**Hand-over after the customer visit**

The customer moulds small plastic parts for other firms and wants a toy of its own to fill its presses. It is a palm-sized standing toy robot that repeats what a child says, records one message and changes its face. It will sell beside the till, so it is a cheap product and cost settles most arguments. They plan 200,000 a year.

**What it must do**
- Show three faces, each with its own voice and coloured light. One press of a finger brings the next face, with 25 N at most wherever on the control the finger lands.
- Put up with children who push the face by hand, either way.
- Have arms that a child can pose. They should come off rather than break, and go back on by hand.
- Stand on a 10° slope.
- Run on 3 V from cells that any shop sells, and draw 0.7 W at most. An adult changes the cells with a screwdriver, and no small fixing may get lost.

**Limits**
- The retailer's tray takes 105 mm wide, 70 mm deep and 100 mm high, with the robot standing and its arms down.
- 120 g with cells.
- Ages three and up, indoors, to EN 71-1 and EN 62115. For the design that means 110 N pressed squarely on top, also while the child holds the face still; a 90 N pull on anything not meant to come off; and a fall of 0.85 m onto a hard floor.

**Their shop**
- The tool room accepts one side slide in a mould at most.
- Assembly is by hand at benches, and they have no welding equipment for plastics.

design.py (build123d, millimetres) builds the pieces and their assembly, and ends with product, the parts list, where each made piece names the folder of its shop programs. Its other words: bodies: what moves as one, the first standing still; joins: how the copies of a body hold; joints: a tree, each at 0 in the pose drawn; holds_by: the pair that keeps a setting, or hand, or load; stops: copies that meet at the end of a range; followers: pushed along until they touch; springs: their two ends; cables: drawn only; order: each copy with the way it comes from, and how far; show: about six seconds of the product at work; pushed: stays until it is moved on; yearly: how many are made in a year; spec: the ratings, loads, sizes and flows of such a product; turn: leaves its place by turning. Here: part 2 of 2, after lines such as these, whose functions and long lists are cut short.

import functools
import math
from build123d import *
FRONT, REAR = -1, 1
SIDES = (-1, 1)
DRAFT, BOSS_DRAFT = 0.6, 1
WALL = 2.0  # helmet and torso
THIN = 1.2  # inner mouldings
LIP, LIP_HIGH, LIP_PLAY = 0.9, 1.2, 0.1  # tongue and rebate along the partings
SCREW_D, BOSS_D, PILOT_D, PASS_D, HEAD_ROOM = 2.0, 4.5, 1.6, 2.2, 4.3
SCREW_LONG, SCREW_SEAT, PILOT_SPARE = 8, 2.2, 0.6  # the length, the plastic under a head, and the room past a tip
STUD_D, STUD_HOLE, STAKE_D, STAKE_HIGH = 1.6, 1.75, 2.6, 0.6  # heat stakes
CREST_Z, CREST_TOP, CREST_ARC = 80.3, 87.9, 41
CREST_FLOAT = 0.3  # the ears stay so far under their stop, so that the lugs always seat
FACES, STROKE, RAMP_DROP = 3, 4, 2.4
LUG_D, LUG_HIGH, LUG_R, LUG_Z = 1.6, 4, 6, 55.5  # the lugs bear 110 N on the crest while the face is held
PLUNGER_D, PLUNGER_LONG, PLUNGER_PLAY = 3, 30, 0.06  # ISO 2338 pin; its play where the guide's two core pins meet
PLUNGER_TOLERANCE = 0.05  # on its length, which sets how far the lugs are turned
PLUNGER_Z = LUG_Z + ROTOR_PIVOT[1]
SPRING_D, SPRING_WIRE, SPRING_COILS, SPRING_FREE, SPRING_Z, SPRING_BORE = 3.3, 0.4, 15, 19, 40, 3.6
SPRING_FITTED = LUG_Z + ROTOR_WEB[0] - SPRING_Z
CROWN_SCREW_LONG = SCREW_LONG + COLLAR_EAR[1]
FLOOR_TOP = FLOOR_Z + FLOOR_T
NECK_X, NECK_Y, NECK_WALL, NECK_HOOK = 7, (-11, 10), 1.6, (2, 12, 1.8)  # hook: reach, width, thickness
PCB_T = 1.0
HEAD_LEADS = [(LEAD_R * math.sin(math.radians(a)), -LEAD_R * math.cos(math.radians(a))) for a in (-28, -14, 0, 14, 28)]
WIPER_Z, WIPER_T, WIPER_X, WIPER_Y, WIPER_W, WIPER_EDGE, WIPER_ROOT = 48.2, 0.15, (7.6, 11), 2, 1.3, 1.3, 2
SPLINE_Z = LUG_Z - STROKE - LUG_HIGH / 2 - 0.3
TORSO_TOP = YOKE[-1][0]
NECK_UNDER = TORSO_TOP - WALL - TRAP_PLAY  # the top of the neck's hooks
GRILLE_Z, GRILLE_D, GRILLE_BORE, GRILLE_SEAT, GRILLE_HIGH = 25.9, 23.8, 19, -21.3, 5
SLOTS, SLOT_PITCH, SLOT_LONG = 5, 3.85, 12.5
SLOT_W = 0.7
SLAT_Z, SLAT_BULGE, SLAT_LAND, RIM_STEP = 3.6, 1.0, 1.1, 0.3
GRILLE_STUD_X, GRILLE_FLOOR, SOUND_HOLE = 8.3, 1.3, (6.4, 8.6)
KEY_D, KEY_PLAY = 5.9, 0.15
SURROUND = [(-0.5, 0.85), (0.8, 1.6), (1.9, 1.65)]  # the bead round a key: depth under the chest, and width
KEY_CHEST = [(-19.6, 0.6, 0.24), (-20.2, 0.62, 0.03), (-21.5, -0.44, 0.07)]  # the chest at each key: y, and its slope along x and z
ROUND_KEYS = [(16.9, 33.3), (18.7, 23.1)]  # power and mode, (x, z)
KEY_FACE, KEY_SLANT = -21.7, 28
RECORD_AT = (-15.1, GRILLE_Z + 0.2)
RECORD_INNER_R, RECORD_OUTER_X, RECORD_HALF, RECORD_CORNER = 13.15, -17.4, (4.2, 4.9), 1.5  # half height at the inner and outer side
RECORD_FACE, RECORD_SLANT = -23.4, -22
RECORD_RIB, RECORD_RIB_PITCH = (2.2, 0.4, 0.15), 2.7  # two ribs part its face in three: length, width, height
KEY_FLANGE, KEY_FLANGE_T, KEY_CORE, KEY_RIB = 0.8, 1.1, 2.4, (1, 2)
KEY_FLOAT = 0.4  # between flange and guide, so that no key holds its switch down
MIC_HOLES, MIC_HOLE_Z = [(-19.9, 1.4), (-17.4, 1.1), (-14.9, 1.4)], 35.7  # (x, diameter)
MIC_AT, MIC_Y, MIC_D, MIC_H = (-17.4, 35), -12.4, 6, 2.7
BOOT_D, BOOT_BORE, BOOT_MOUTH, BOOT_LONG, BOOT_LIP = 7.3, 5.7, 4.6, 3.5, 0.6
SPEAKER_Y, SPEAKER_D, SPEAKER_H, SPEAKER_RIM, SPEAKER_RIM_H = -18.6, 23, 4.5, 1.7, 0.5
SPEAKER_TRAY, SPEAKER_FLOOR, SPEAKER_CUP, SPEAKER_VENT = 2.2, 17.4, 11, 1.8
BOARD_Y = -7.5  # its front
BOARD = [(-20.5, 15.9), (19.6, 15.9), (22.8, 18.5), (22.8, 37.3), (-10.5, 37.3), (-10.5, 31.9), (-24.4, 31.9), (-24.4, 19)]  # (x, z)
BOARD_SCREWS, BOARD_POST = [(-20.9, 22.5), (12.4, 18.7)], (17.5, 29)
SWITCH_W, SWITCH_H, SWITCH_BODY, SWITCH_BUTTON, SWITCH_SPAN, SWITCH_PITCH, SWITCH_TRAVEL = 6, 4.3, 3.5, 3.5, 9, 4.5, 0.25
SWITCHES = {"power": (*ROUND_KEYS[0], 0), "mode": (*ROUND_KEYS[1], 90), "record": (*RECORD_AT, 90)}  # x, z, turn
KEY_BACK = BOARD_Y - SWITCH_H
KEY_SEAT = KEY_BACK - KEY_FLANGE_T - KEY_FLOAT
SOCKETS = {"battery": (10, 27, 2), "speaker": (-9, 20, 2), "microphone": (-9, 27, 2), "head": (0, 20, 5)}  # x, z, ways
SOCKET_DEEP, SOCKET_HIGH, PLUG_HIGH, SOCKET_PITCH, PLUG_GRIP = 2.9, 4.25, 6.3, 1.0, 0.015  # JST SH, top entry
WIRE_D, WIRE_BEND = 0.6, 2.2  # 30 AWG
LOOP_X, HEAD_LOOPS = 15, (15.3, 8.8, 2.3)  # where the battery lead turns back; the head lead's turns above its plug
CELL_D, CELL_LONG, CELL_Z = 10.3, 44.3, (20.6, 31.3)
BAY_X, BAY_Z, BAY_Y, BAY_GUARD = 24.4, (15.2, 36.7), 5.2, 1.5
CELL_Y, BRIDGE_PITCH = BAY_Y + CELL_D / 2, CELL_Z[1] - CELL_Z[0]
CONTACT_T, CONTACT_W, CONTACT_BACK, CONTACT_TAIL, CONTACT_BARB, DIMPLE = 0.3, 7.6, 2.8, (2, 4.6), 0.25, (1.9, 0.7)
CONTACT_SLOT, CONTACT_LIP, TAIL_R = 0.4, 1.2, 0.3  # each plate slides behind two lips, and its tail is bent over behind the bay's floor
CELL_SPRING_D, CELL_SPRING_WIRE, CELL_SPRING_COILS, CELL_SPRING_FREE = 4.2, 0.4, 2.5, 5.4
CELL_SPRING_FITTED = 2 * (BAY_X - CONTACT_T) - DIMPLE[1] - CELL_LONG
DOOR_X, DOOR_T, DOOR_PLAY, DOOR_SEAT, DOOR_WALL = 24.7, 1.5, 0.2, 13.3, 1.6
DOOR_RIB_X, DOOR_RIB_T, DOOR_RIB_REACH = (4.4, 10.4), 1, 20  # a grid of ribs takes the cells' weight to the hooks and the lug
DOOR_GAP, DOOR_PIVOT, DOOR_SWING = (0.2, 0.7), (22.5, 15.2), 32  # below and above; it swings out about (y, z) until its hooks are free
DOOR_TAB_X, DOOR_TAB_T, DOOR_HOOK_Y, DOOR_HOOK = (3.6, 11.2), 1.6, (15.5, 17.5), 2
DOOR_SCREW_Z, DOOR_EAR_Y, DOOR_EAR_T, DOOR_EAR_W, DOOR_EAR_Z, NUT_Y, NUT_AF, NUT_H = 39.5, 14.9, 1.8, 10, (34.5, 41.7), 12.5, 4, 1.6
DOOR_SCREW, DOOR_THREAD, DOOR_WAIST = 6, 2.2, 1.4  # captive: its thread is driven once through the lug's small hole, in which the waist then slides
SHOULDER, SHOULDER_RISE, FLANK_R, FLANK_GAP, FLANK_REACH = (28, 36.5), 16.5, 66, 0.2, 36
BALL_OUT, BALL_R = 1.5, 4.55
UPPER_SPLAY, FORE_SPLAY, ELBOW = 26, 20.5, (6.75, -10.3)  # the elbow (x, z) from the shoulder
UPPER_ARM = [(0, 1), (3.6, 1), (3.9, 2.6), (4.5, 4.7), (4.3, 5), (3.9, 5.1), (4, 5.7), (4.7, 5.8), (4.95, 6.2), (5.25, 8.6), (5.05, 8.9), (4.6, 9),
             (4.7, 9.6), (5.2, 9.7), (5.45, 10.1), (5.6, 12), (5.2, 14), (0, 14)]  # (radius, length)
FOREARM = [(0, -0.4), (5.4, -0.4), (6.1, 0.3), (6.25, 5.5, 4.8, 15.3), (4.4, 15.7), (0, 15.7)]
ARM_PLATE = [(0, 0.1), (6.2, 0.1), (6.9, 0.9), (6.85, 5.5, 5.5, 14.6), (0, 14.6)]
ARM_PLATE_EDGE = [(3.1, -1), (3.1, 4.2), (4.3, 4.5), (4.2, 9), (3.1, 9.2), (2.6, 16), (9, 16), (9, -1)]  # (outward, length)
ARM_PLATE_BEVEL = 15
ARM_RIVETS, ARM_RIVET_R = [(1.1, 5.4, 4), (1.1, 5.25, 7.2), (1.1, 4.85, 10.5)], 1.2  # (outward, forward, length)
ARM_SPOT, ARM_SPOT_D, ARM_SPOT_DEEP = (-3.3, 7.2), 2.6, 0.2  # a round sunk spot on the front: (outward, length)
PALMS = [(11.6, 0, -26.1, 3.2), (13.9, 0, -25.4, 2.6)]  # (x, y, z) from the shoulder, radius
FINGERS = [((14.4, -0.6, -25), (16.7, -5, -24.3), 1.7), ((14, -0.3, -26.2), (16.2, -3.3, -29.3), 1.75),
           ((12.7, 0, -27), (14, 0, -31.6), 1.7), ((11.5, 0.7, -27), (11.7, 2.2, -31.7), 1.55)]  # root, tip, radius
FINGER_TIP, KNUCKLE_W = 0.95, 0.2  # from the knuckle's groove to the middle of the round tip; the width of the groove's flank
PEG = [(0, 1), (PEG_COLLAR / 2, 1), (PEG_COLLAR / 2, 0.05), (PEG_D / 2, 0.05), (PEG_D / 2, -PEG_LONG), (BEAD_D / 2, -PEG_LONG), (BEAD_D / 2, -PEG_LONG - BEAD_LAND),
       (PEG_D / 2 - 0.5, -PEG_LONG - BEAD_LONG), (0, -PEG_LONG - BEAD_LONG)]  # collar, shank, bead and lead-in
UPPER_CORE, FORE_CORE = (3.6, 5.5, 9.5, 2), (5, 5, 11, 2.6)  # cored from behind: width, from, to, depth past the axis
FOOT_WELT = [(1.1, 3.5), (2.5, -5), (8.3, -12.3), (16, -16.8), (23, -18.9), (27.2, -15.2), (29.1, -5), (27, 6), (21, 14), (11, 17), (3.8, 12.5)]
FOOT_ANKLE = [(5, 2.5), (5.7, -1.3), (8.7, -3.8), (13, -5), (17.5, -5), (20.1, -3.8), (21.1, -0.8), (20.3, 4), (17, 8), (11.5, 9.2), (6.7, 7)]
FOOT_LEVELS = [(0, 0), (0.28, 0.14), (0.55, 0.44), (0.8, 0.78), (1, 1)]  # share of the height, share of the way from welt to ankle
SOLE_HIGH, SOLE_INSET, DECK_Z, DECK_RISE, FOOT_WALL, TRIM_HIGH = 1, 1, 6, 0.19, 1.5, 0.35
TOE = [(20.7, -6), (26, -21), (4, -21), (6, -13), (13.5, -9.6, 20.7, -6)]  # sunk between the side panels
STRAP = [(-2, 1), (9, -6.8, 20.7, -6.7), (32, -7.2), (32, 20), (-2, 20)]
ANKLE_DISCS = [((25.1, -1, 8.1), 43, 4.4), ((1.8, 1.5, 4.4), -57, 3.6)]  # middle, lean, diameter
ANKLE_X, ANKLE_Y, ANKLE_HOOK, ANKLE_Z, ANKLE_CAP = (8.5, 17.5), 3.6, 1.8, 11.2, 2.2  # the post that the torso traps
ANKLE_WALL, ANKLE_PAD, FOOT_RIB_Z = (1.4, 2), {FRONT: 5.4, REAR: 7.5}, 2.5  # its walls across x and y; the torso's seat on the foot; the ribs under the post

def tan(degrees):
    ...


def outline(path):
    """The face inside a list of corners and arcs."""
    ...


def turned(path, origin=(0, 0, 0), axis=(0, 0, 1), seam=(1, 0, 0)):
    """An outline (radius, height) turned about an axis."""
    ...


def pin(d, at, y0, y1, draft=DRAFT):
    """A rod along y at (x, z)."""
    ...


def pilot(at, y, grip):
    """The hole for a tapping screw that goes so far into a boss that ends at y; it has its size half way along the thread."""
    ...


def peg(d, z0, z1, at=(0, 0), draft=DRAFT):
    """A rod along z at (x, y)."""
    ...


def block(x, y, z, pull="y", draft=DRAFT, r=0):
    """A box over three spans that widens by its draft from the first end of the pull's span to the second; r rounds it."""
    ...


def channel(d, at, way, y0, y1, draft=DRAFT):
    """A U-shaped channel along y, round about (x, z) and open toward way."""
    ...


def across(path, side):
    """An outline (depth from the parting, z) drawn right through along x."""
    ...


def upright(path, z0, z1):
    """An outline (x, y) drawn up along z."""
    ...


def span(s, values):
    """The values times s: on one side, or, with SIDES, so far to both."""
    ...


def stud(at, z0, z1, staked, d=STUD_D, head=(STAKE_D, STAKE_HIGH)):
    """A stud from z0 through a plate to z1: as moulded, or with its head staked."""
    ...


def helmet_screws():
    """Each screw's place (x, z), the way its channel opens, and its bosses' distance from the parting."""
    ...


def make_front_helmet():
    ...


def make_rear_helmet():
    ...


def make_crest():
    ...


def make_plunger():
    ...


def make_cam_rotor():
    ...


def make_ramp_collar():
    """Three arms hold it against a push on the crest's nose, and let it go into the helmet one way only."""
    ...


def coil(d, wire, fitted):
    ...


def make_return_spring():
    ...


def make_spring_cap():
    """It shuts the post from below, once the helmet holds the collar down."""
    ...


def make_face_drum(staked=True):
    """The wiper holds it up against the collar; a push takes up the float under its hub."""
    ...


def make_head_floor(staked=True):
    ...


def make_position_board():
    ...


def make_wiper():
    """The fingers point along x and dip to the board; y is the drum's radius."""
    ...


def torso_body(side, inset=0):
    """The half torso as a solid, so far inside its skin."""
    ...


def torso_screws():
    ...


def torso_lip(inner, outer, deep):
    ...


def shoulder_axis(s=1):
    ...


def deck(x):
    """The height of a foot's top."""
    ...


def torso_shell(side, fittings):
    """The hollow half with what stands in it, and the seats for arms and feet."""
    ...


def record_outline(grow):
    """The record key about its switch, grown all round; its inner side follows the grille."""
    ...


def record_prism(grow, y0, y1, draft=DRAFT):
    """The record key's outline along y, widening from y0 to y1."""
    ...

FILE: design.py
def key_surrounds():
    """The bevelled beads round the keys, laid on the slope of the chest."""
    plans = [lambda grow: Face(Wire.make_circle(KEY_D / 2 + grow))] * len(ROUND_KEYS) + [record_outline]
    beads = []
    for plan, (x, z), (y, across_x, across_z) in zip(plans, (*ROUND_KEYS, RECORD_AT), KEY_CHEST):
        lean = Matrix([[1, 0, 0, x], [across_x, across_z, -1, y], [0, 1, 0, z], [0, 0, 0, 1]])
        beads.append(Solid.make_loft([(Pos(0, 0, -depth) * plan(wide).outer_wire()).transform_geometry(lean) for depth, wide in SURROUND], ruled=True))
    return beads


def key_holes(more=0):
    front, seat, play = GRILLE_SEAT - GRILLE_HIGH, KEY_SEAT, KEY_PLAY + more
    holes = [record_prism(play - 0.04, front, BOARD_Y)]
    for x, z in ROUND_KEYS:
        holes.append(pin(KEY_D + 2 * play - 0.1, (x, z), front, seat + 0.1))
        holes.append(block((x - KEY_D / 2 - 1.6, x), (seat - KEY_RIB[1] - 0.3 - more, seat + 0.1), (z - KEY_RIB[0] / 2 - play, z + KEY_RIB[0] / 2 + play), draft=BOSS_DRAFT))
    return holes


def speaker_seat(more=0):
    return [pin(SPEAKER_D + 0.3 + more, (0, GRILLE_Z), SPEAKER_Y - more, BOARD_Y, BOSS_DRAFT),
            pin(SPEAKER_D - 2 * SPEAKER_RIM + more, (0, GRILLE_Z), GRILLE_SEAT + GRILLE_FLOOR - more, SPEAKER_Y + 1, 0)]


def grille_recess(more=0):
    return pin(GRILLE_D + 0.25 + more, (0, GRILLE_Z), GRILLE_SEAT + more, -40)


def make_front_torso():
    with BuildPart() as fittings:
        add([pin(BOSS_D, at, 0, -30) for at, way in torso_screws()])
        add([pin(BOSS_D, at, BOARD_Y, -30, BOSS_DRAFT) for at in BOARD_SCREWS])
        add(pin(SPEAKER_D + 2 * THIN + 0.2, (0, GRILLE_Z), SPEAKER_Y + 1.6, -30, BOSS_DRAFT))
        add([pin(KEY_D + 2 * THIN + 0.2, at, KEY_SEAT, -30, BOSS_DRAFT) for at in ROUND_KEYS])
        add(record_prism(THIN + 0.1, KEY_SEAT, -30, BOSS_DRAFT))
        add(pin(BOOT_D + 2, MIC_AT, MIC_Y + BOOT_LONG - 0.5, -30, BOSS_DRAFT))
        add(pin(BOOT_D - 1.7, MIC_AT, -30, MIC_Y + 1, BOSS_DRAFT), mode=Mode.SUBTRACT)  # the sound's way to the microphone
    with BuildPart() as torso:
        add(torso_shell(FRONT, fittings.part))
        add(key_surrounds())
        add(grille_recess(), mode=Mode.SUBTRACT)
        add(speaker_seat(), mode=Mode.SUBTRACT)
        add(pin(BOOT_D - 0.15, MIC_AT, MIC_Y, BOARD_Y), mode=Mode.SUBTRACT)
        add([pilot(at, 0, SCREW_LONG - SCREW_SEAT) for at, way in torso_screws()], mode=Mode.SUBTRACT)
        add([pilot(at, BOARD_Y, SCREW_LONG - PCB_T) for at in BOARD_SCREWS], mode=Mode.SUBTRACT)
        add(key_holes(), mode=Mode.SUBTRACT)
        add(block(span(SOUND_HOLE[0], SIDES), (-30, SPEAKER_Y), (GRILLE_Z - SOUND_HOLE[1], GRILLE_Z + SOUND_HOLE[1]), draft=0, r=4.5), mode=Mode.SUBTRACT)
        add([pin(STUD_HOLE, (s * GRILLE_STUD_X, GRILLE_Z), -30, SPEAKER_Y, 0) for s in SIDES], mode=Mode.SUBTRACT)
        add([pin(d, (x, MIC_HOLE_Z), -30, MIC_Y + 0.5, 0) for x, d in MIC_HOLES], mode=Mode.SUBTRACT)
        add(torso_lip(WALL + 0.5, WALL - LIP - LIP_PLAY - 0.05, LIP_HIGH + LIP_PLAY), mode=Mode.SUBTRACT)
    return torso.part


def contact_spans():
    """Side and z span of each contact's recess."""
    w = CONTACT_W / 2 + CONTACT_BARB - 0.075
    return [(1, (z - w, z + w)) for z in CELL_Z] + [(-1, (CELL_Z[0] - w, CELL_Z[1] + w))]


def bay_pocket(more=0):
    """The room for the cells, and at each end the contacts' slots behind their lips."""
    grown = lambda a, b, by=0: (a - more - by, b + more + by)
    deep = BAY_Y - more, 40
    pockets = [block(span(BAY_X - BAY_GUARD + more, SIDES), deep, grown(*BAY_Z))]
    for s, z in contact_spans():
        pockets += [block(span(s, (BAY_X - 3, BAY_X - 0.2)), deep, grown(*z, -CONTACT_LIP)), block(span(s, grown(BAY_X - CONTACT_SLOT, BAY_X)), deep, grown(*z))]
    return pockets


def door_lug(grow, y0, y1, top=DOOR_EAR_Z[1]):
    return block(span(DOOR_EAR_W / 2 + grow, SIDES), (y0, y1), (DOOR_EAR_Z[0] - grow, top), r=1)


def door_rebate(more=0):
    """The door bears on its four corners and its lug, and so has room to swing."""
    rebate = block(span(DOOR_X + DOOR_PLAY + more, SIDES), (DOOR_SEAT - more, 40), (BAY_Z[0] - DOOR_GAP[0] - more, BAY_Z[1] + DOOR_GAP[1] + more), r=1)
    return [rebate, door_lug(DOOR_PLAY + more, DOOR_EAR_Y - more, 40, TORSO_TOP + 5)]


def torso_channels(more=0):
    return [channel(HEAD_ROOM + more, at, way, SCREW_SEAT - more, 40) for at, way in torso_screws()]


def rear_pockets(more=0):
    """The catches of the door's tabs and the nut's seat, open toward the parting."""
    catches = [block(span(s, (DOOR_TAB_X[0] - 0.3 - more, DOOR_TAB_X[1] + 0.3 + more)), (DOOR_HOOK_Y[1] + 0.1 + more, 0), (BAY_Z[0] - DOOR_HOOK - 0.1 - more, BAY_Z[0] + 0.1 + more)) for s in SIDES]
    with BuildPart() as nut:
        for y, af in ((NUT_Y + more, NUT_AF - 0.08), (NUT_Y - NUT_H, NUT_AF - 0.04), (-1, NUT_AF + 0.3)):
            with BuildSketch(Plane.XZ.offset(-y)):
                with Locations((0, DOOR_SCREW_Z)):
                    RegularPolygon(af / 2 + more, 6, major_radius=False)
        loft(ruled=True)
    return [*catches, nut.part]


def make_rear_torso():
    with BuildPart() as fittings:
        add([channel(HEAD_ROOM + 2, at, way, 0, 30) for at, way in torso_screws()])
        add(block(span(DOOR_X + 1.3, SIDES), (BAY_Y - THIN, 30), (BAY_Z[0] - DOOR_WALL, BAY_Z[1] + DOOR_WALL), r=1))
        add(block(span(DOOR_EAR_W / 2 + DOOR_WALL, SIDES), (NUT_Y - NUT_H - 0.3, 30), (BAY_Z[1], TORSO_TOP)))
    with BuildPart() as torso:
        add(torso_shell(REAR, fittings.part))
        add(door_rebate(), mode=Mode.SUBTRACT)
        add(bay_pocket(), mode=Mode.SUBTRACT)
        add(block((-15, 15), (BAY_Y + 2.2, BAY_Y - 0.5), (sum(CELL_Z) / 2 - 0.6, sum(CELL_Z) / 2 + 0.6), draft=5))  # parts the cells
        add(pin(2.4, BOARD_POST, BOARD_Y + PCB_T + 0.1, BAY_Y - 0.5))  # backs the board behind the keys
        add(rear_pockets(), mode=Mode.SUBTRACT)
        add(torso_channels(), mode=Mode.SUBTRACT)
        add([pin(PASS_D, at, -1, SCREW_SEAT + 1, 0) for at, way in torso_screws()], mode=Mode.SUBTRACT)
        way = PASS_D / 2 + 0.1  # a slot, in which the loosened screw's tip rises as the door swings
        add(block((-way, way), (NUT_Y - 1, DOOR_EAR_Y + 1), (DOOR_SCREW_Z - way, DOOR_SCREW_Z + way + 0.7), draft=0, r=way - 0.1), mode=Mode.SUBTRACT)
        for s, (z0, z1) in contact_spans():  # the tails' ways through the floor
            z, w = (z0 + z1) / 2, CONTACT_TAIL[0] / 2 + 0.2
            add(block(span(s, (BAY_X - 1, BAY_X)), (BAY_Y - THIN - 0.1, BAY_Y + 0.01), (z - w, z + w), draft=0), mode=Mode.SUBTRACT)
        add(torso_lip(WALL - 0.05, WALL - LIP - 0.05, LIP_HIGH))
    return torso.part


def make_battery_door():
    z, (y0, y1), cells, rib = BAY_Z[0], DOOR_HOOK_Y, CELL_Y + CELL_D / 2 + 0.25, DOOR_RIB_T / 2
    with BuildPart() as inside:
        add([block((s * x - rib, s * x + rib), (cells + 0.4, 30), (z + 0.5, top)) for x, top in zip(DOOR_RIB_X, (DOOR_EAR_Z[0] + 1, CELL_Z[1] + 0.2)) for s in SIDES])
        add([block(span(DOOR_RIB_REACH, SIDES), (cells, 30), (at - rib, at + rib)) for at in CELL_Z])  # hold the cells down
        add([block(span(s, DOOR_TAB_X), (y0, 30), (z - 1, z + DOOR_TAB_T)) for s in SIDES])
        add(torso_body(REAR, 0.7), mode=Mode.INTERSECT)
    with BuildPart() as lug:
        add(door_lug(0, DOOR_EAR_Y, 30))
        add(torso_body(REAR, 0.05), mode=Mode.INTERSECT)
    with BuildPart() as door:
        add(torso_body(REAR))
        add(torso_body(REAR, DOOR_T), mode=Mode.SUBTRACT)
        add(inside.part)
        add(block(span(DOOR_X, SIDES), (DOOR_SEAT, 30), BAY_Z, draft=-DRAFT, r=1), mode=Mode.INTERSECT)
        for s in SIDES:  # a rigid hook on each tab
            with BuildSketch(Plane.YZ.offset(s * sum(DOOR_TAB_X) / 2)):
                add(outline([(y0 + 0.05, z + 0.3), (y0 + 0.5, z - DOOR_HOOK), (y1 - 0.3, z - DOOR_HOOK + 0.02), (y1, z - DOOR_HOOK + 0.3), (y1, z + 0.3)]))
            extrude(amount=(DOOR_TAB_X[1] - DOOR_TAB_X[0]) / 2 - 0.2, both=True)
        add(lug.part)
        add(channel(HEAD_ROOM + 1.7, (0, DOOR_SCREW_Z), (0, 1), DOOR_EAR_Y + DOOR_EAR_T, 40), mode=Mode.SUBTRACT)
        add(pin(PILOT_D, (0, DOOR_SCREW_Z), 0, 30, 0), mode=Mode.SUBTRACT)
    return door.part


def make_grille(staked=True):
    """z points to the front, from the seat in the torso."""
    r, bore, back = GRILLE_D / 2, GRILLE_BORE / 2, SLAT_Z - 1.1
    slots = [SLOT_PITCH * (k - SLOTS // 2) for k in range(SLOTS)]
    slats = [(-r, GRILLE_HIGH + 1), (-r, SLAT_Z)]
    for y in [slots[0] - SLOT_PITCH, *slots]:
        slats += [(y + SLAT_LAND / 2, SLAT_Z), (y + SLOT_PITCH / 2, SLAT_Z + SLAT_BULGE, y + SLOT_PITCH - SLAT_LAND / 2, SLAT_Z)]
    slats += [(r, SLAT_Z), (r, GRILLE_HIGH + 1)]
    with BuildPart() as grille:
        add(peg(GRILLE_D, GRILLE_HIGH, 0))
        fillet(grille.edges().group_by(Axis.Z)[-1], 0.6)
        add(across(slats, 1) & peg(GRILLE_BORE - 0.4, SLAT_Z - 0.5, GRILLE_HIGH + 0.5, draft=10), mode=Mode.SUBTRACT)
        add(peg(GRILLE_BORE + 2 * RIM_STEP, GRILLE_HIGH - RIM_STEP, GRILLE_HIGH + 0.5, draft=20), mode=Mode.SUBTRACT)
        add(peg(GRILLE_D - 2 * THIN - 0.6, back, -1), mode=Mode.SUBTRACT)
        for y in slots:
            long = min(SLOT_LONG, 2 * math.sqrt((bore - 0.4) ** 2 - (abs(y) + SLOT_W / 2) ** 2) + 2)
            add(block(span(long / 2, SIDES), (y - SLOT_W / 2, y + SLOT_W / 2), (0, SLAT_Z + 0.5), "z", 0) & peg(GRILLE_BORE - 0.5, 0, GRILLE_HIGH, draft=0), mode=Mode.SUBTRACT)
        for x in span(GRILLE_STUD_X, SIDES):
            add(peg(STAKE_D, 0, back + 0.1, (x, 0)))
            add(stud((x, 0), 0, -GRILLE_FLOOR, staked))
    return grille.part


def key_face(y, slant):
    """The plane of a key's face, in the key's own frame."""
    return Plane((0, 0, KEY_BACK - y), z_dir=(tan(slant), 0, 1))


def make_round_key():
    """z points to the front, from the back of the flange."""
    with BuildPart() as key:
        add(peg(KEY_D - 0.05, KEY_BACK - KEY_FACE + 2, 0))
        split(bisect_by=key_face(KEY_FACE, KEY_SLANT), keep=Keep.BOTTOM)
        chamfer(key.faces().sort_by(Axis.Z)[-1].edges(), 0.35)
        add(peg(KEY_D + 2 * KEY_FLANGE, 0, KEY_FLANGE_T, draft=0))
        add(block((-KEY_D / 2 - KEY_FLANGE + 0.1, 0), span(KEY_RIB[0] / 2, SIDES), (KEY_FLANGE_T + KEY_RIB[1], KEY_FLANGE_T), "z", 0))  # keeps it from turning
        add(peg(KEY_CORE, KEY_BACK - KEY_FACE - 2, 0), mode=Mode.SUBTRACT)
    return key.part


def make_record_key():
    high = KEY_BACK - RECORD_FACE
    with BuildPart() as key:
        for z, grow in ((0, 0.08), (high + 2, 0.08 - (high + 2) * tan(DRAFT))):
            with BuildSketch(Plane.XY.offset(z)):
                add(record_outline(grow))
        loft(ruled=True)
        split(bisect_by=key_face(RECORD_FACE, RECORD_SLANT), keep=Keep.BOTTOM)
        chamfer(key.faces().sort_by(Axis.Z)[-1].edges(), 0.3)
        with BuildSketch(Plane((0, 0, high), x_dir=(1, 0, -tan(RECORD_SLANT)), z_dir=key_face(RECORD_FACE, RECORD_SLANT).z_dir)):
            with GridLocations(0, RECORD_RIB_PITCH, 1, 2):
                Rectangle(*RECORD_RIB[:2])
        extrude(amount=RECORD_RIB[2], taper=30)
        add(block((RECORD_OUTER_X - RECORD_AT[0] - KEY_FLANGE, -RECORD_INNER_R - RECORD_AT[0] + 1.4), (-3, 3), (0, KEY_FLANGE_T), "z", 0, 0.5))
        add([block((-1.2, 0.8), span(s, (0.6, 3.3)), (high - 2.2, 0), "z", r=0.6) for s in SIDES], mode=Mode.SUBTRACT)
    return key.part


def make_main_board():
    """x and y are the robot's x and z; the parts face the front."""
    with BuildPart() as board:
        with BuildSketch() as plan:
            Polygon(*BOARD, align=None)
            fillet(plan.vertices(), 1)
            with Locations(*BOARD_SCREWS):
                Circle(PASS_D / 2, mode=Mode.SUBTRACT)
        extrude(amount=PCB_T)
    return board.part


def contact_outline(wide, tail=CONTACT_TAIL[1]):
    """x points into the bay's floor, from the cells' axis; a barb stands on each edge."""
    floor, w, t = CELL_D / 2, wide / 2, CONTACT_TAIL[0] / 2
    edge = [(floor + tail, t), (floor, t), (floor, w - 0.4), (floor - 0.6, w), (floor - 1.6, w), (floor - 3.2, w + CONTACT_BARB), (floor - 3.6, w + CONTACT_BARB),
            (floor - 3.8, w), (0.8 - CONTACT_BACK, w), (-CONTACT_BACK, w - 0.8)]
    return edge + [(x, -y) for x, y in edge[::-1]]


def contact(wide, dimples, bent):
    """A plate whose dimples meet a plus pole or centre a spring; z points into the bay."""
    (d, high), straight, r = DIMPLE, THIN - TAIL_R, TAIL_R + CONTACT_T / 2
    with BuildPart() as plate:
        with BuildSketch():
            Polygon(*contact_outline(wide, straight if bent else CONTACT_TAIL[1]), align=None)
        extrude(amount=CONTACT_T)
        for z, mode in ((CONTACT_T, Mode.ADD), (0, Mode.SUBTRACT)):
            with Locations(*[(0, y, z + high / 2) for y in dimples]):
                Cone(d / 2 + high, d / 2, high, mode=mode)
        if bent:
            with BuildLine() as middle:
                bend = JernArc((CELL_D / 2 + straight, CONTACT_T / 2), (1, 0), r, 90)
                Line(bend @ 1, bend @ 1 + (0, CONTACT_TAIL[1] - straight - bend.length))
            with BuildSketch(Plane.XZ):
                trace(middle.line, CONTACT_T)
            extrude(amount=CONTACT_TAIL[0] / 2, both=True)
    return plate.part


def make_end_contact(bent=True):
    return contact(CONTACT_W, [0], bent)


def make_bridge_contact(bent=True):
    return contact(CONTACT_W + BRIDGE_PITCH, span(BRIDGE_PITCH / 2, SIDES), bent)


def make_cell_spring():
    return coil(CELL_SPRING_D, CELL_SPRING_WIRE, CELL_SPRING_FITTED)


# ---------------------------------------------------------------- arms and feet

def limb_plane(origin, splay):
    """x points outward and y down the limb; z points to the back."""
    a = math.radians(splay)
    return Plane(origin, x_dir=(math.cos(a), 0, math.sin(a)), z_dir=(0, 1, 0))


def flank():
    """The hollow that lets the arm swing past the torso."""
    dish = lambda r: (r, FLANK_GAP - FLANK_R + math.sqrt(FLANK_R ** 2 - r * r))
    return [dish(0), (*dish(FLANK_REACH / 2), *dish(FLANK_REACH)), (0, -FLANK_REACH / 2)]


@functools.cache
def make_right_arm():
    """The origin is where the shoulder's axis leaves the torso."""
    upper, fore = limb_plane(shoulder_axis() * BALL_OUT, UPPER_SPLAY), limb_plane((ELBOW[0], 0, ELBOW[1]), FORE_SPLAY)
    along = lambda path, plane: turned(path, plane.origin, plane.y_dir, -plane.x_dir)
    about_shoulder = lambda path: turned(path, axis=shoulder_axis(), seam=shoulder_axis().cross(Vector(0, 1, 0)))
    with BuildPart() as arm:
        add(along([(0, -BALL_R), (BALL_R, 0, 0, BALL_R)], upper))
        add(along(UPPER_ARM, upper))
        add(along(FOREARM, fore))
        edge = [Wire.make_polygon([(x + abs(y) * tan(ARM_PLATE_BEVEL) - 1.3, long, y) for x, long in ARM_PLATE_EDGE]) for y in (-8, 0, 8)]
        add(along(ARM_PLATE, fore) & fore * Solid.make_loft(edge, ruled=True))
        add(fore * peg(ARM_SPOT_D, 0, -10, ARM_SPOT) - Pos(0, ARM_SPOT_DEEP, 0) * along(FOREARM, fore), mode=Mode.SUBTRACT)
        with Locations(*[fore.from_local_coords((x, long, -forward)) for x, forward, long in ARM_RIVETS]):
            Sphere(ARM_RIVET_R)
        for *at, r in PALMS:
            with Locations(tuple(at)):
                Sphere(r)
        for root, tip, r in FINGERS:
            way = Vector(tip) - Vector(root)
            knuckle = way.length - FINGER_TIP
            finger = [(0, 0), (r - 0.15, 0), (r, knuckle - KNUCKLE_W), (math.sqrt(r * r - FINGER_TIP ** 2), knuckle), (r, way.length, 0, way.length + r)]
            add(turned(finger, root, way.normalized(), way.cross(Vector(0, 1, 0)).normalized()))
        add(about_shoulder(flank()), mode=Mode.SUBTRACT)
        add(about_shoulder(PEG))
        for plane, (wide, start, end, deep) in ((upper, UPPER_CORE), (fore, FORE_CORE)):
            add(plane * block((0.4 - wide / 2, 0.4 + wide / 2), (start - wide / 2, end + wide / 2), (-deep, 10), "z", 2, wide / 2 - 0.4), mode=Mode.SUBTRACT)
    return arm.part


def make_left_arm():
    return mirror(make_right_arm(), Plane.YZ)


def foot_ring(share, inset, z):
    """The plan between welt and ankle, so far inside the skin, at the height z(x)."""
    plan = [Vector(a) + (Vector(b) - Vector(a)) * share for a, b in zip(FOOT_WELT, FOOT_ANKLE)]
    plan = [p + (q - o).normalized().rotate(Axis.Z, 90) * inset for o, p, q in zip(plan[-1:] + plan, plan, plan[1:] + plan)]
    points = [Vector(p.X, p.Y, z(p.X)) for p in plan[-2:] + plan[:-2]]
    return Wire([Edge.make_spline(points, periodic=True, parameters=list(range(len(points) + 1)))])


def foot_body(inset, bottom=SOLE_HIGH, lower=0):
    return Solid.make_loft([foot_ring(share, inset, lambda x: bottom + (deck(x) - lower - bottom) * high) for high, share in FOOT_LEVELS])


def ankle_tee():
    """A T whose two grooves run along x, with draft for the slide that forms them from the inner side."""
    x0, x1, cap = ANKLE_X[0] + 0.05, ANKLE_X[1] - 0.05, ANKLE_Y + ANKLE_HOOK - 0.1
    with BuildPart() as tee:
        for x in (x0 - 1, x1 + 1):
            less = (x1 - x) * tan(DRAFT)
            edge = [(ANKLE_Y - less, deck(x) - 0.6), (ANKLE_Y - less, ANKLE_Z - 0.3), (ANKLE_Y - less + 0.3, ANKLE_Z + less), (cap - less, ANKLE_Z + less), (cap - less - 0.3, ANKLE_Z + ANKLE_CAP)]
            with BuildSketch(Plane.YZ.offset(x)):
                Polygon(*edge, *[(-y, z) for y, z in edge[::-1]], align=None)
        loft(ruled=True)
    return tee.part


@functools.cache
def make_right_foot():
    with BuildPart() as room:
        add(foot_body(SOLE_INSET + THIN, -0.5, FOOT_WALL))
        for x in (ANKLE_X[0] + ANKLE_WALL[0] / 2, ANKLE_X[1] - ANKLE_WALL[0] / 2):  # ribs from toe to heel
            add(block((x - 0.5, x + 0.5), (-30, 30), (FOOT_RIB_Z, ANKLE_Z), "z"), mode=Mode.SUBTRACT)
    with BuildPart() as foot:
        add(foot_body(0, lower=-0.1))
        add(foot_body(-TRIM_HIGH, lower=-0.1) - upright(TOE, 0, 15))
        add(foot_body(-2 * TRIM_HIGH, lower=-0.1) & upright(STRAP, 0, 15))
        for at, lean, d in ANKLE_DISCS:
            face = Plane(at, z_dir=(tan(lean), 0, 1))
            add(Solid.make_loft([Wire.make_circle(d / 2, face), Wire.make_circle(d / 2 + 0.1, face).moved(Pos(0, 0, -2))], ruled=True))
        split(bisect_by=Plane((0, 0, DECK_Z), z_dir=(-DECK_RISE, 0, 1)), keep=Keep.BOTTOM)
        add(Solid.extrude(Face(foot_ring(0, SOLE_INSET, lambda x: 0)), (0, 0, SOLE_HIGH)))
        add(ankle_tee() & block((ANKLE_X[0] + 0.05, ANKLE_X[1] - 0.05), (-20, 20), (ANKLE_Z + ANKLE_CAP + 0.1, DECK_Z), "z"))
        add(room.part, mode=Mode.SUBTRACT)
        wall, middle = ANKLE_WALL[0], sum(ANKLE_X) / 2
        for x in ((ANKLE_X[0] + wall + 0.1, middle - wall / 2), (middle + wall / 2, ANKLE_X[1] - wall - 0.1)):
            add(block(x, span(ANKLE_Y - ANKLE_WALL[1], SIDES), (ANKLE_Z + ANKLE_CAP - ANKLE_WALL[0], 4), "z", r=0.5), mode=Mode.SUBTRACT)
    return foot.part


def make_left_foot():
    return mirror(make_right_foot(), Plane.YZ)


# ---------------------------------------------------------------- bought parts

def pan_screw(length, head_d, head_high, point):
    r = SCREW_D / 2
    with BuildPart() as screw:
        add(turned([(0, -length), (point[0] / 2, -length), (r, point[1] - length), (r, 0), (head_d / 2, 0), (head_d / 2, 0.8), (head_d / 2 - 0.25, 1.3, 1.2, head_high), (0, head_high)]))
        with Locations((0, 0, head_high)):
            Box(2, 0.5, 1.8, mode=Mode.SUBTRACT)
            Box(0.5, 2, 1.8, mode=Mode.SUBTRACT)
    return screw.part


def make_tapping_screw(length):
    return pan_screw(length, 3.8, 1.65, (0.4, 1.6))


def make_door_screw():
    r, waist = SCREW_D / 2, DOOR_SCREW - DOOR_THREAD
    with BuildPart() as screw:
        add(pan_screw(DOOR_SCREW, 4, 1.6, (1.5, 0.25)))
        add(turned([(DOOR_WAIST / 2, 0), (DOOR_WAIST / 2, -waist), (r + 0.1, -waist), (r + 0.1, 0)]), mode=Mode.SUBTRACT)
    return screw.part


def make_nut():
    with BuildPart() as nut:
        with BuildSketch():
            RegularPolygon(NUT_AF / 2, 6, major_radius=False)
            Circle(SCREW_D / 2, mode=Mode.SUBTRACT)
        extrude(amount=NUT_H)
    return nut.part


def make_cell():
    r, shoulder = CELL_D / 2, CELL_LONG - 1.2
    with BuildPart() as cell:
        add(turned([(0, 0), (r - 0.4, 0), (r, 0.5), (r, shoulder - 0.5), (r - 0.4, shoulder), (0, shoulder)]))
        add(peg(3.7, shoulder, CELL_LONG, draft=0))  # the plus pole
    return cell.part


def make_speaker_basket():
    a, b, g = SPEAKER_D / 2 - SPEAKER_RIM - 0.8, SPEAKER_FLOOR / 2, -SPEAKER_RIM_H
    with BuildPart() as basket:
        add(turned([(0, -SPEAKER_TRAY), (b, -SPEAKER_TRAY), (a, g), (SPEAKER_D / 2, g), (SPEAKER_D / 2, g - 0.5), (a + 0.5, g - 0.5), (b + 0.4, -SPEAKER_TRAY - 0.5), (0, -SPEAKER_TRAY - 0.5)]))
        with PolarLocations((SPEAKER_CUP + SPEAKER_FLOOR) / 4, 6):
            Cylinder(SPEAKER_VENT / 2, 20, mode=Mode.SUBTRACT)
        add(peg(SPEAKER_CUP, -SPEAKER_H, -SPEAKER_TRAY, draft=0))  # the magnet in its cup
        fillet(basket.edges().group_by(Axis.Z)[0], 0.5)
        with Locations((0, -(SPEAKER_FLOOR + SPEAKER_CUP) / 4, -SPEAKER_TRAY - 0.8)):
            Box(4.2, 2.6, 0.6)  # the terminals
    return basket.part


def make_speaker_cone():
    a, g, c, low = SPEAKER_D / 2 - SPEAKER_RIM, -SPEAKER_RIM_H, SPEAKER_CUP * 0.36, -SPEAKER_TRAY + 0.6
    return turned([(SPEAKER_D / 2, g), (SPEAKER_D / 2, 0), (a, 0), (a, g + 0.25), (a - 0.8, g + 0.25), (a - 1.6, g + 0.4, a - 2.4, g + 0.25), (c, low + 0.25), (c / 2, low + 1, 0, low + 1.25),
                   (0, low + 1), (c / 2, low + 0.75, c, low), (a - 2.4, g), (a - 1.6, g + 0.15, a - 0.8, g)])


def make_microphone():
    with BuildPart() as mic:
        add(peg(MIC_D, 0, MIC_H, draft=0))
        add(peg(4.4, MIC_H, MIC_H + 0.2, draft=0))  # dust cloth
        add([peg(1.3, 0, -0.2, (x, 0), 0) for x in (-1.1, 1.1)])
    return mic.part


def make_microphone_boot():
    r, bore, mouth, lip = BOOT_D / 2, BOOT_BORE / 2, BOOT_MOUTH / 2, BOOT_LONG - BOOT_LIP
    return turned([(mouth, BOOT_LONG), (r - 0.3, BOOT_LONG), (r, BOOT_LONG - 0.3), (r, 0), (bore, 0), (bore, lip), (mouth, lip)])


def make_switch_body():
    side = SWITCH_W / 2
    leg = [(side - 0.3, 1), (side + 0.4, 1), (side + 0.4, 0), (SWITCH_SPAN / 2, 0), (SWITCH_SPAN / 2, 0.3), (side + 0.7, 0.3), (side + 0.7, 1.3), (side - 0.3, 1.3)]
    with BuildPart() as body:
        add(block((-side, side), (-side, side), (0, SWITCH_BODY), "z", 0))
        add(peg(SWITCH_BUTTON + 0.2, SWITCH_BODY - 0.8 - SWITCH_TRAVEL, SWITCH_H, draft=0), mode=Mode.SUBTRACT)
        for y in span(SWITCH_PITCH / 2, SIDES):
            with BuildSketch(Plane.XZ.offset(y)):
                Polygon(*leg, align=None)
                mirror(about=Plane.YZ)
            extrude(amount=0.35, both=True)
    return body.part


def make_switch_button():
    with BuildPart() as button:
        add(peg(SWITCH_BUTTON, SWITCH_BODY - 0.8, SWITCH_H, draft=0))
        chamfer(button.edges().group_by(Axis.Z)[-1], 0.15)
    return button.part

def plug_body(ways, more):
    """A plug's housing with the rib that keys it."""
    x, y = (ways + 1) * SOCKET_PITCH / 2 + more, 0.9 + more
    return block((-x, x), (-y, y), (1.2, PLUG_HIGH), "z", 0) + block((-0.4 - more, 0.4 + more), (0, y + 0.3), (1.2, PLUG_HIGH), "z", 0)


def make_socket(ways):
    with BuildPart() as socket:
        add(block(span((ways + 2) * SOCKET_PITCH / 2, SIDES), span(SOCKET_DEEP / 2, SIDES), (0, SOCKET_HIGH), "z", 0))
        add(plug_body(ways, -PLUG_GRIP), mode=Mode.SUBTRACT)
    return socket.part


def make_plug(ways):
    with BuildPart() as plug:
        add(plug_body(ways, 0))
        add(block(span((ways + 2) * SOCKET_PITCH / 2, SIDES), (-1.4, 1.4), (PLUG_HIGH - 1, PLUG_HIGH), "z", 0))
    return plug.part


# ---------------------------------------------------------------- assembly

def facing(side, x, y, z, turn=0):
    """A place whose z points to the front or to the rear."""
    return Pos(x, y, z) * Rot(-90 * side, 0, 0) * Rot(0, 0, turn)


def on_bay_end(s, z, out=0):
    """A place on the bay's end wall: z points into the bay and x toward its floor."""
    return Plane((s * (BAY_X - out), CELL_Y, z), x_dir=(0, -1, 0), z_dir=(-s, 0, 0)).location


BOARD_BACK = BOARD_Y + PCB_T
SWITCH_PLACES = [facing(FRONT, x, BOARD_Y, z, turn) for x, z, turn in SWITCHES.values()]
SOCKET_PLACES = {name: facing(REAR, x, BOARD_BACK, z) for name, (x, z, ways) in SOCKETS.items()}
LEADS = ("battery", "speaker", "microphone")
CELL_START = CONTACT_T + CELL_SPRING_FITTED

if __name__ == "__main__":
    key, end_contact, cell_spring, cell = make_round_key(), make_end_contact(), make_cell_spring(), make_cell()
    screw, crown_screw = make_tapping_screw(SCREW_LONG), make_tapping_screw(CROWN_SCREW_LONG)
    switch_body, switch_button, socket, plug = make_switch_body(), make_switch_button(), make_socket(2), make_plug(2)
    assembly = Compound(children=[
        Location() * make_front_torso(),  # Front torso-1
        Location() * make_rear_torso(),  # Rear torso-1
        Location() * make_battery_door(),  # Battery door-1
        facing(FRONT, 0, GRILLE_SEAT, GRILLE_Z) * make_grille(),  # Grille-1
        *[facing(FRONT, x, KEY_BACK, z) * key for x, z in ROUND_KEYS],  # Round key
        facing(FRONT, RECORD_AT[0], KEY_BACK, RECORD_AT[1]) * make_record_key(),  # Record key-1
        Pos(-SHOULDER[0], 0, SHOULDER[1]) * make_left_arm(),  # Left arm-1
        Pos(SHOULDER[0], 0, SHOULDER[1]) * make_right_arm(),  # Right arm-1
        Location() * make_left_foot(),  # Left foot-1
        Location() * make_right_foot(),  # Right foot-1
        Location() * make_front_helmet(),  # Front helmet-1
        Location() * make_rear_helmet(),  # Rear helmet-1
        Location() * make_crest(),  # Crest-1
        Pos(0, 0, PLUNGER_Z) * make_plunger(),  # Plunger-1
        Pos(0, 0, LUG_Z) * make_cam_rotor(),  # Cam rotor-1
        Location() * make_ramp_collar(),  # Ramp collar-1
        Pos(0, 0, SPRING_Z) * make_return_spring(),  # Return spring-1
        Location() * make_spring_cap(),  # Spring cap-1
        Location() * make_face_drum(),  # Face drum-1
        Pos(0, WIPER_Y, WIPER_Z - WIPER_T) * Rot(0, 0, -90) * make_wiper(),  # Wiper-1
        Location() * make_head_floor(),  # Head floor-1
        Pos(0, 0, FLOOR_TOP) * make_position_board(),  # Position board-1
        facing(FRONT, 0, BOARD_BACK, 0) * make_main_board(),  # Main board-1
        *[place * switch_body for place in SWITCH_PLACES],  # Switch body
        *[place * switch_button for place in SWITCH_PLACES],  # Switch button
        *[SOCKET_PLACES[name] * socket for name in LEADS],  # Socket
        *[SOCKET_PLACES[name] * plug for name in LEADS],  # Plug
        SOCKET_PLACES["head"] * make_socket(len(HEAD_LEADS)),  # Head socket-1
        SOCKET_PLACES["head"] * make_plug(len(HEAD_LEADS)),  # Head plug-1
        facing(FRONT, 0, SPEAKER_Y, GRILLE_Z) * make_speaker_basket(),  # Speaker basket-1
        facing(FRONT, 0, SPEAKER_Y, GRILLE_Z) * make_speaker_cone(),  # Speaker cone-1
        facing(FRONT, MIC_AT[0], MIC_Y + BOOT_LONG, MIC_AT[1]) * make_microphone_boot(),  # Microphone boot-1
        facing(FRONT, MIC_AT[0], MIC_Y + BOOT_LIP + MIC_H, MIC_AT[1]) * make_microphone(),  # Microphone-1
        *[on_bay_end(1, z) * end_contact for z in CELL_Z],  # End contact
        on_bay_end(-1, sum(CELL_Z) / 2) * make_bridge_contact(),  # Bridge contact-1
        *[on_bay_end(s, z, CONTACT_T) * cell_spring for s, z in zip(SIDES, CELL_Z)],  # Cell spring
        *[on_bay_end(s, z, CELL_START) * cell for s, z in zip(SIDES, CELL_Z)],  # Cell
        *[facing(REAR, x, gap + SCREW_SEAT, z) * crown_screw for (x, z), way, gap in helmet_screws() if gap],  # Crown screw
        *[facing(REAR, x, SCREW_SEAT, z) * screw for (x, z), way, gap in helmet_screws() if not gap],  # Helmet screw
        *[facing(REAR, x, SCREW_SEAT, z) * screw for (x, z), way in torso_screws()],  # Torso screw
        *[facing(REAR, x, BOARD_BACK, z) * screw for x, z in BOARD_SCREWS],  # Board screw
        facing(REAR, 0, DOOR_EAR_Y + DOOR_EAR_T, DOOR_SCREW_Z) * make_door_screw(),  # Door screw-1
        facing(FRONT, 0, NUT_Y, DOOR_SCREW_Z) * make_nut(),  # Door nut-1
    ])


# ---------------------------------------------------------------- product

YELLOW, BLUE, RED, WHITE = "#f7cd0a plastic", "#1414c8 plastic", "#e60d0d plastic", "#eeeeea plastic"
UP, DOWN, AHEAD, BACK, LEFT, RIGHT = [0, 0, 1], [0, 0, -1], [0, -1, 0], [0, 1, 0], [-1, 0, 0], [1, 0, 0]
ARM_RANGE = (-92, 92)  # back and forward, until the arm meets the helmet
SWITCH, SPEAKER = "tactile switch 6 x 6 x 4.3, surface mount, 1.6 N", "small loudspeaker 23 x 4.5, 16 ohm, 0.5 W"
KEYS = dict(zip(SWITCHES, ("Round key-1", "Round key-2", "Record key-1")))
BUTTONS = dict(zip(SWITCHES, ("Switch button-1", "Switch button-2", "Switch button-3")))
ARMS = {"left": -1, "right": 1}


def made(folder, material, finish, **more):
    return {"folder": folder, "material": material, "finish": finish, **more}


def copies(name, count):
    return [f"{name}-{k + 1}" for k in range(count)]


def put(names, way, travel):
    return {"put": names.split(", ") if isinstance(names, str) else names, "from": way, "travel": travel}


def terminal(name, k):
    """Where wire k leaves its plug."""
    x, z, ways = SOCKETS[name]
    return [x + (k - (ways - 1) / 2) * SOCKET_PITCH, BOARD_BACK + PLUG_HIGH, z]


def wire(colour, *points):
    return {"d": WIRE_D, "finish": colour + " plastic", "through": [["body", list(at), list(way)] for at, way in points]}


def battery_wire(k):
    """It lies in a loop 70 long on the bay's floor, so that the back can lie beside the front while it is plugged in."""
    (x, y, z), lane, out = terminal("battery", 1 - k), BAY_Y - THIN - CONTACT_T - WIRE_D / 2, CELL_Z[k]
    home = out - SIDES[k] * 2 * WIRE_BEND
    return wire(("red", "black")[k], ((BAY_X - 3, lane, out), LEFT), ((6, lane, out), LEFT), ((-LOOP_X, lane, out), LEFT), ((-LOOP_X - WIRE_BEND, lane, (out + home) / 2), (0, 0, -SIDES[k])),
                ((-LOOP_X, lane, home), RIGHT), ((x - 5, lane, home), RIGHT), ((x, y, z), AHEAD))


def speaker_wire(k):
    x, y, z = terminal("speaker", k)
    low, pad = BOARD[0][1] - 1.2, (2 * k - 1, SPEAKER_Y + SPEAKER_TRAY + 1.1, GRILLE_Z - (SPEAKER_FLOOR + SPEAKER_CUP) / 4)
    return wire(("white", "blue")[k], (pad, BACK), ((x + 13, BOARD_Y - 1.5, low), BACK), ((x + 6, y - 2 + k, low), (-1, 0.5, 0)), ((x, y + WIRE_BEND, z - 2.5), UP), ((x, y, z), AHEAD))


def microphone_wire(k):
    x, y, z = terminal("microphone", k)
    pad = (MIC_AT[0] + 2.2 * k - 1.1, MIC_Y + BOOT_LIP + MIC_H + 0.2, MIC_AT[1])
    return wire(("black", "red")[k], (pad, BACK), ((pad[0], BOARD_BACK + 4, pad[2] - 4), DOWN),
                ((pad[0] + 3, y, z - 5 + k), RIGHT), ((x - 0.5, y + WIRE_BEND, z - 2.2), (0.3, 0, 1)), ((x, y, z), AHEAD))


def head_wire(k):
    """It winds to and fro behind the board, which leaves 14 of slack for plugging in."""
    (u, v), (x, y, z) = HEAD_LEADS[k], terminal("head", k)
    far, near = y + WIRE_BEND, BOARD_BACK + 1
    return wire(("red", "orange", "yellow", "blue", "black")[k], ((u, v, FLOOR_TOP), DOWN), ((0.8 * u, v, TORSO_TOP - 1), DOWN), ((x, -3, NECK_UNDER - 2.5), (0, 1, -0.2)),
                *[((x, at, z + high), DOWN) for at, high in zip((far, near, far), HEAD_LOOPS)], ((x, y, z), AHEAD))


product = {
    "name": "Face-changing voice recording toy robot",
    "yearly": 200000,
    "pieces": {
        "Front torso": made("front_torso", "ABS", YELLOW),
        "Rear torso": made("rear_torso", "ABS", YELLOW),
        "Battery door": made("battery_door", "ABS", YELLOW),
        "Grille": made("grille", "ABS", RED, set=True),
        "Round key": made("round_key", "ABS", BLUE),
        "Record key": made("record_key", "ABS", BLUE),
        "Left arm": made("left_arm", "TPE", "#262628 plastic"),  # 75 Shore A
        "Right arm": made("right_arm", "TPE", "#262628 plastic"),
        "Left foot": made("left_foot", "ABS", YELLOW),
        "Right foot": made("right_foot", "ABS", YELLOW),
        "Front helmet": made("front_helmet", "ABS", YELLOW),
        "Rear helmet": made("rear_helmet", "ABS", YELLOW),
        "Crest": made("crest", "ABS", BLUE),
        "Plunger": {"bought": f"ISO2338 {PLUNGER_D}x{PLUNGER_LONG}", "ordered": f"with the length held to +-{PLUNGER_TOLERANCE}"},
        "Cam rotor": made("cam_rotor", "acetal (POM)", WHITE),
        "Ramp collar": made("ramp_collar", "acetal (POM)", WHITE),
        "Return spring": made("return_spring", "stainless steel 304", "stainless steel"),
        "Spring cap": made("spring_cap", "acetal (POM)", WHITE),
        "Face drum": made("face_drum", "ABS", "#00aaf0 paint", inside=WHITE, set=True),
        "Wiper": made("wiper", "phosphor bronze", "silver"),
        "Head floor": made("head_floor", "ABS", YELLOW, set=True),
        "Position board": made("position_board", "FR4", "green"),
        "Main board": made("main_board", "FR4", "green"),
        "End contact": made("end_contact", "steel DC01", "nickel", set=True),
        "Bridge contact": made("bridge_contact", "steel DC01", "nickel", set=True),
        "Cell spring": made("cell_spring", "spring steel", "nickel"),
        "Switch body": {"bought": SWITCH, "material": "pa6", "finish": "black plastic", "grams": 0.25},
        "Switch button": {"bought": SWITCH, "material": "pom", "finish": "grey plastic", "grams": 0.025},
        "Socket": {"bought": "JST SH socket, 2 ways, top entry, 1 A", "material": "PA6", "finish": WHITE, "grams": 0.06},
        "Plug": {"bought": "JST SH plug, 2 ways, 1 A", "material": "PBT-GF30", "finish": WHITE, "grams": 0.04},
        "Head socket": {"bought": "JST SH socket, 5 ways, top entry, 1 A", "material": "PA6", "finish": WHITE, "grams": 0.11},
        "Head plug": {"bought": "JST SH plug, 5 ways, 1 A", "material": "PBT-GF30", "finish": WHITE, "grams": 0.08},
        "Speaker basket": {"bought": SPEAKER, "material": "zinc steel", "finish": "zinc steel", "grams": 3.3},
        "Speaker cone": {"bought": SPEAKER, "material": "polyester film", "finish": "black", "grams": 0.15},
        "Microphone": {"bought": "electret microphone, 6 mm, 3 V 0.5 mA", "material": "aluminium", "finish": "aluminium", "grams": 0.25},
        "Microphone boot": {"bought": "rubber boot for a 6 mm microphone", "material": "rubber", "finish": "black rubber", "grams": 0.07},
        "Cell": {"bought": "CELL AAA", "grams": 11.5},
        "Crown screw": {"bought": f"TAPPING 2x{CROWN_SCREW_LONG}"},
        "Helmet screw": {"bought": f"TAPPING 2x{SCREW_LONG}"},
        "Torso screw": {"bought": f"TAPPING 2x{SCREW_LONG}"},
        "Board screw": {"bought": f"TAPPING 2x{SCREW_LONG}"},
        "Door screw": {"bought": f"captive pan head screw M2 x {DOOR_SCREW}, waisted, cross recess", "material": "zinc steel", "finish": "zinc steel", "grams": 0.2,
                       "threads": [{"male": True, "d": SCREW_D, "pitch": 0.4, "from": [0, 0, DOOR_THREAD - DOOR_SCREW], "to": [0, 0, -DOOR_SCREW]}]},
        "Door nut": {"bought": "ISO4032 M2"},
    },
    "bodies": {
        "body": ["Front torso-1"],
        "crest": ["Crest-1", "Plunger-1"],
        "drum": ["Face drum-1", "Wiper-1"],
        "rotor": ["Cam rotor-1"],
        **{f"{name} arm": [f"{name.title()} arm-1"] for name in ARMS},
        **{f"{name} key": [copy] for name, copy in KEYS.items()},
        **{f"{name} button": [copy] for name, copy in BUTTONS.items()},
    },
    "joins": [
        ["Crest-1", "Plunger-1", "press"],  # the return spring keeps it on its seat
        ["Face drum-1", "Wiper-1", "stake"],
        ["Head floor-1", "Position board-1", "stake"],
        ["Head floor-1", "Spring cap-1", "stake"],
        ["Grille-1", "Front torso-1", "stake"],
        ["Speaker basket-1", "Front torso-1", "glue"],
        ["Microphone boot-1", "Front torso-1", "press"],
        ["Microphone-1", "Microphone boot-1", "press"],
        ["Door nut-1", "Rear torso-1", "press"],  # for assembly only: the neck then stands behind it
        *[[c, "Rear torso-1", "stake"] for c in (*copies("End contact", 2), "Bridge contact-1")],  # their tails are bent over
        ["Cell spring-1", "Bridge contact-1", "solder"],
        ["Cell spring-2", "End contact-2", "solder"],
        *[[c, "Main board-1", "solder"] for c in (*copies("Switch body", 3), *copies("Socket", 3), "Head socket-1")],
        *[[p, s, "press"] for p, s in (*zip(copies("Plug", 3), copies("Socket", 3)), ("Head plug-1", "Head socket-1"))],
    ],
    "joints": [
        {"name": "crest", "type": "slide", "on": "body", "moves": "crest", "at": [0, 0, CREST_Z], "axis": DOWN, "range": [-CREST_FLOAT, STROKE]},
        {"name": "face", "type": "hinge", "on": "body", "moves": "drum", "at": [0, 0, SPLINE_Z], "axis": UP},
        {"name": "rotor", "type": "slide", "on": "drum", "moves": "rotor", "at": [0, 0, LUG_Z], "axis": DOWN, "range": [0, STROKE]},
        *[{"name": f"{name} shoulder", "type": "hinge", "on": "body", "moves": f"{name} arm", "at": [s * SHOULDER[0], 0, SHOULDER[1]], "axis": list(shoulder_axis(s) * -s),
           "range": list(ARM_RANGE), "holds_by": [f"{name.title()} arm-1", "Front torso-1"]} for name, s in ARMS.items()],
        *[{"name": name, "type": "slide", "on": "body", "moves": f"{name} key", "at": [x, KEY_BACK, z], "axis": BACK, "range": [-KEY_FLOAT, SWITCH_TRAVEL]} for name, (x, z, turn) in SWITCHES.items()],
        *[{"name": f"{name} switch", "type": "slide", "on": "body", "moves": f"{name} button", "at": [x, KEY_BACK, z], "axis": BACK, "range": [0, SWITCH_TRAVEL]} for name, (x, z, turn) in SWITCHES.items()],
    ],
    "stops": [
        {"joint": "crest", "at": -CREST_FLOAT, "between": ["Crest-1", "Front helmet-1"]},
        {"joint": "crest", "at": STROKE, "between": ["Crest-1", "Ramp collar-1"]},
        *[{"joint": f"{name} shoulder", "at": at, "between": [f"{name.title()} arm-1", shell]} for name in ARMS for at, shell in zip(ARM_RANGE, ("Rear helmet-1", "Front helmet-1"))],
    ],
    "followers": [
        {"joint": "rotor", "between": ["Cam rotor-1", "Plunger-1"], "toward": -1},
        {"joint": "face", "between": ["Cam rotor-1", "Head floor-1", "Ramp collar-1"], "pushed": True},
        *[{"joint": f"{name} switch", "between": [BUTTONS[name], KEYS[name]], "toward": -1} for name in SWITCHES],
    ],
    "springs": [{"copy": "Return spring-1", "from": ["body", [0, 0, SPRING_Z]], "to": ["rotor", [0, 0, SPRING_Z + SPRING_FITTED]]}],
    # One rail: 3 V from two AAA cells, 0.25 A at most, by the battery lead (J1) and a 0.5 A resettable fuse (F1) to the main board. The power key wakes the chip and puts it to sleep.
    # Speaker, 16 ohm, 0.23 W: the chip's two PWM outputs and the bridge Q1 to Q4, speaker lead (J2). Microphone: the chip's bias and input, microphone lead (J3). Keys: SW1 to SW3, on the board.
    # Face LEDs, 10 mA, and the wiper: 4 V from the step-up converter U2, which the chip switches by Q5, and three inputs, head lead (J4: lamp, red, orange, blue, ground). No wire crosses a joint.
    # The head lead is soldered from below and cut flush, clear of the wiper. Hot melt relieves each soldered end; it isn't drawn
    "cables": [*(lead(k) for lead in (battery_wire, speaker_wire, microphone_wire) for k in (0, 1)), *(head_wire(k) for k in range(len(HEAD_LEADS)))],
    "order": [
        {"group": "drum", "steps": [{"put": ["Face drum-1"]}, put("Wiper-1", DOWN, 10)]},
        {"group": "crest", "steps": [{"put": ["Crest-1"]}, put("Plunger-1", DOWN, 10)]},
        # The stack goes into the helmet unsprung; the spring follows through the neck
        {"group": "indexer", "steps": [{"put": ["Head floor-1"]}, put("Position board-1", UP, 12), put("@drum", UP, 12), put("Cam rotor-1", UP, 26), put("Ramp collar-1", UP, 22), put("@crest", UP, 26)]},
        {"group": "head", "steps": [{"put": ["Front helmet-1"]}, put("@indexer", BACK, 35), put("Rear helmet-1", BACK, 35), put([*copies("Crown screw", 2), *copies("Helmet screw", 2)], BACK, 40),
                                    put("Return spring-1", DOWN, 18), put("Spring cap-1", DOWN, 12)]},
        {"group": "board", "steps": [{"put": ["Main board-1"]}, *[put([b, k], AHEAD, 8) for b, k in zip(copies("Switch body", 3), copies("Switch button", 3))],
                                     put([*copies("Socket", 3), "Head socket-1"], BACK, 8)]},
        {"group": "microphone", "steps": [{"put": ["Microphone boot-1"]}, put("Microphone-1", BACK, 6)]},
        {"group": "bridge", "steps": [{"put": ["Bridge contact-1"]}, put("Cell spring-1", RIGHT, 6)]},
        {"group": "minus", "steps": [{"put": ["End contact-2"]}, put("Cell spring-2", LEFT, 6)]},
        {"group": "back", "steps": [{"put": ["Rear torso-1"]}, put("End contact-1", BACK, 26), put("@minus", BACK, 26), put("@bridge", BACK, 26), put("Door nut-1", AHEAD, 22)]},
        {"put": ["Front torso-1"]},
        put("Grille-1", AHEAD, 10),
        put("Speaker basket-1, Speaker cone-1", BACK, 24),
        put(list(KEYS.values()), BACK, 28),
        put("@microphone", BACK, 16),
        put("@board", BACK, 16),
        put(copies("Board screw", 2), BACK, 16),
        put("Plug-2, Plug-3", BACK, 8),
        put("Left foot-1, Right foot-1", BACK, 24),
        put("Left arm-1, Right arm-1", BACK, 14),
        {"put": ["@head"], "path": [[0, NECK_HOOK[1] / 2 + 0.5, 0], [0, 0, 12]]},
        put("Head plug-1, Plug-1", BACK, 8),
        put("@back", BACK, 42),
        put(copies("Torso screw", 4), BACK, 42),
        put(copies("Cell", 2), BACK, 30),
        {**put("Battery door-1", BACK, 25), "turn": {"at": [0, *DOOR_PIVOT], "axis": [1, 0, 0], "angle": -DOOR_SWING}},
        put("Door screw-1", BACK, 25),
    ],
    "show": [
        {"move": {"power": SWITCH_TRAVEL}, "seconds": 0.3},
        {"move": {"power": 0, "left shoulder": 80, "right shoulder": -40}, "light": True, "seconds": 0.7},
        {"move": {"record": SWITCH_TRAVEL, "left shoulder": -40, "right shoulder": 80}, "seconds": 1},
        {"move": {"record": 0, "crest": STROKE, "left shoulder": 60, "right shoulder": 60}, "seconds": 2.2, "steady": True},
        {"move": {"crest": 0, "mode": SWITCH_TRAVEL, "left shoulder": 0, "right shoulder": 0}, "seconds": 2.2, "steady": True},
        {"move": {"mode": 0}, "seconds": 0.3},
    ],
    "spec": {"size": [92, 60, 88], "grams": 106, "volts": 3, "watts": 0.7},
}
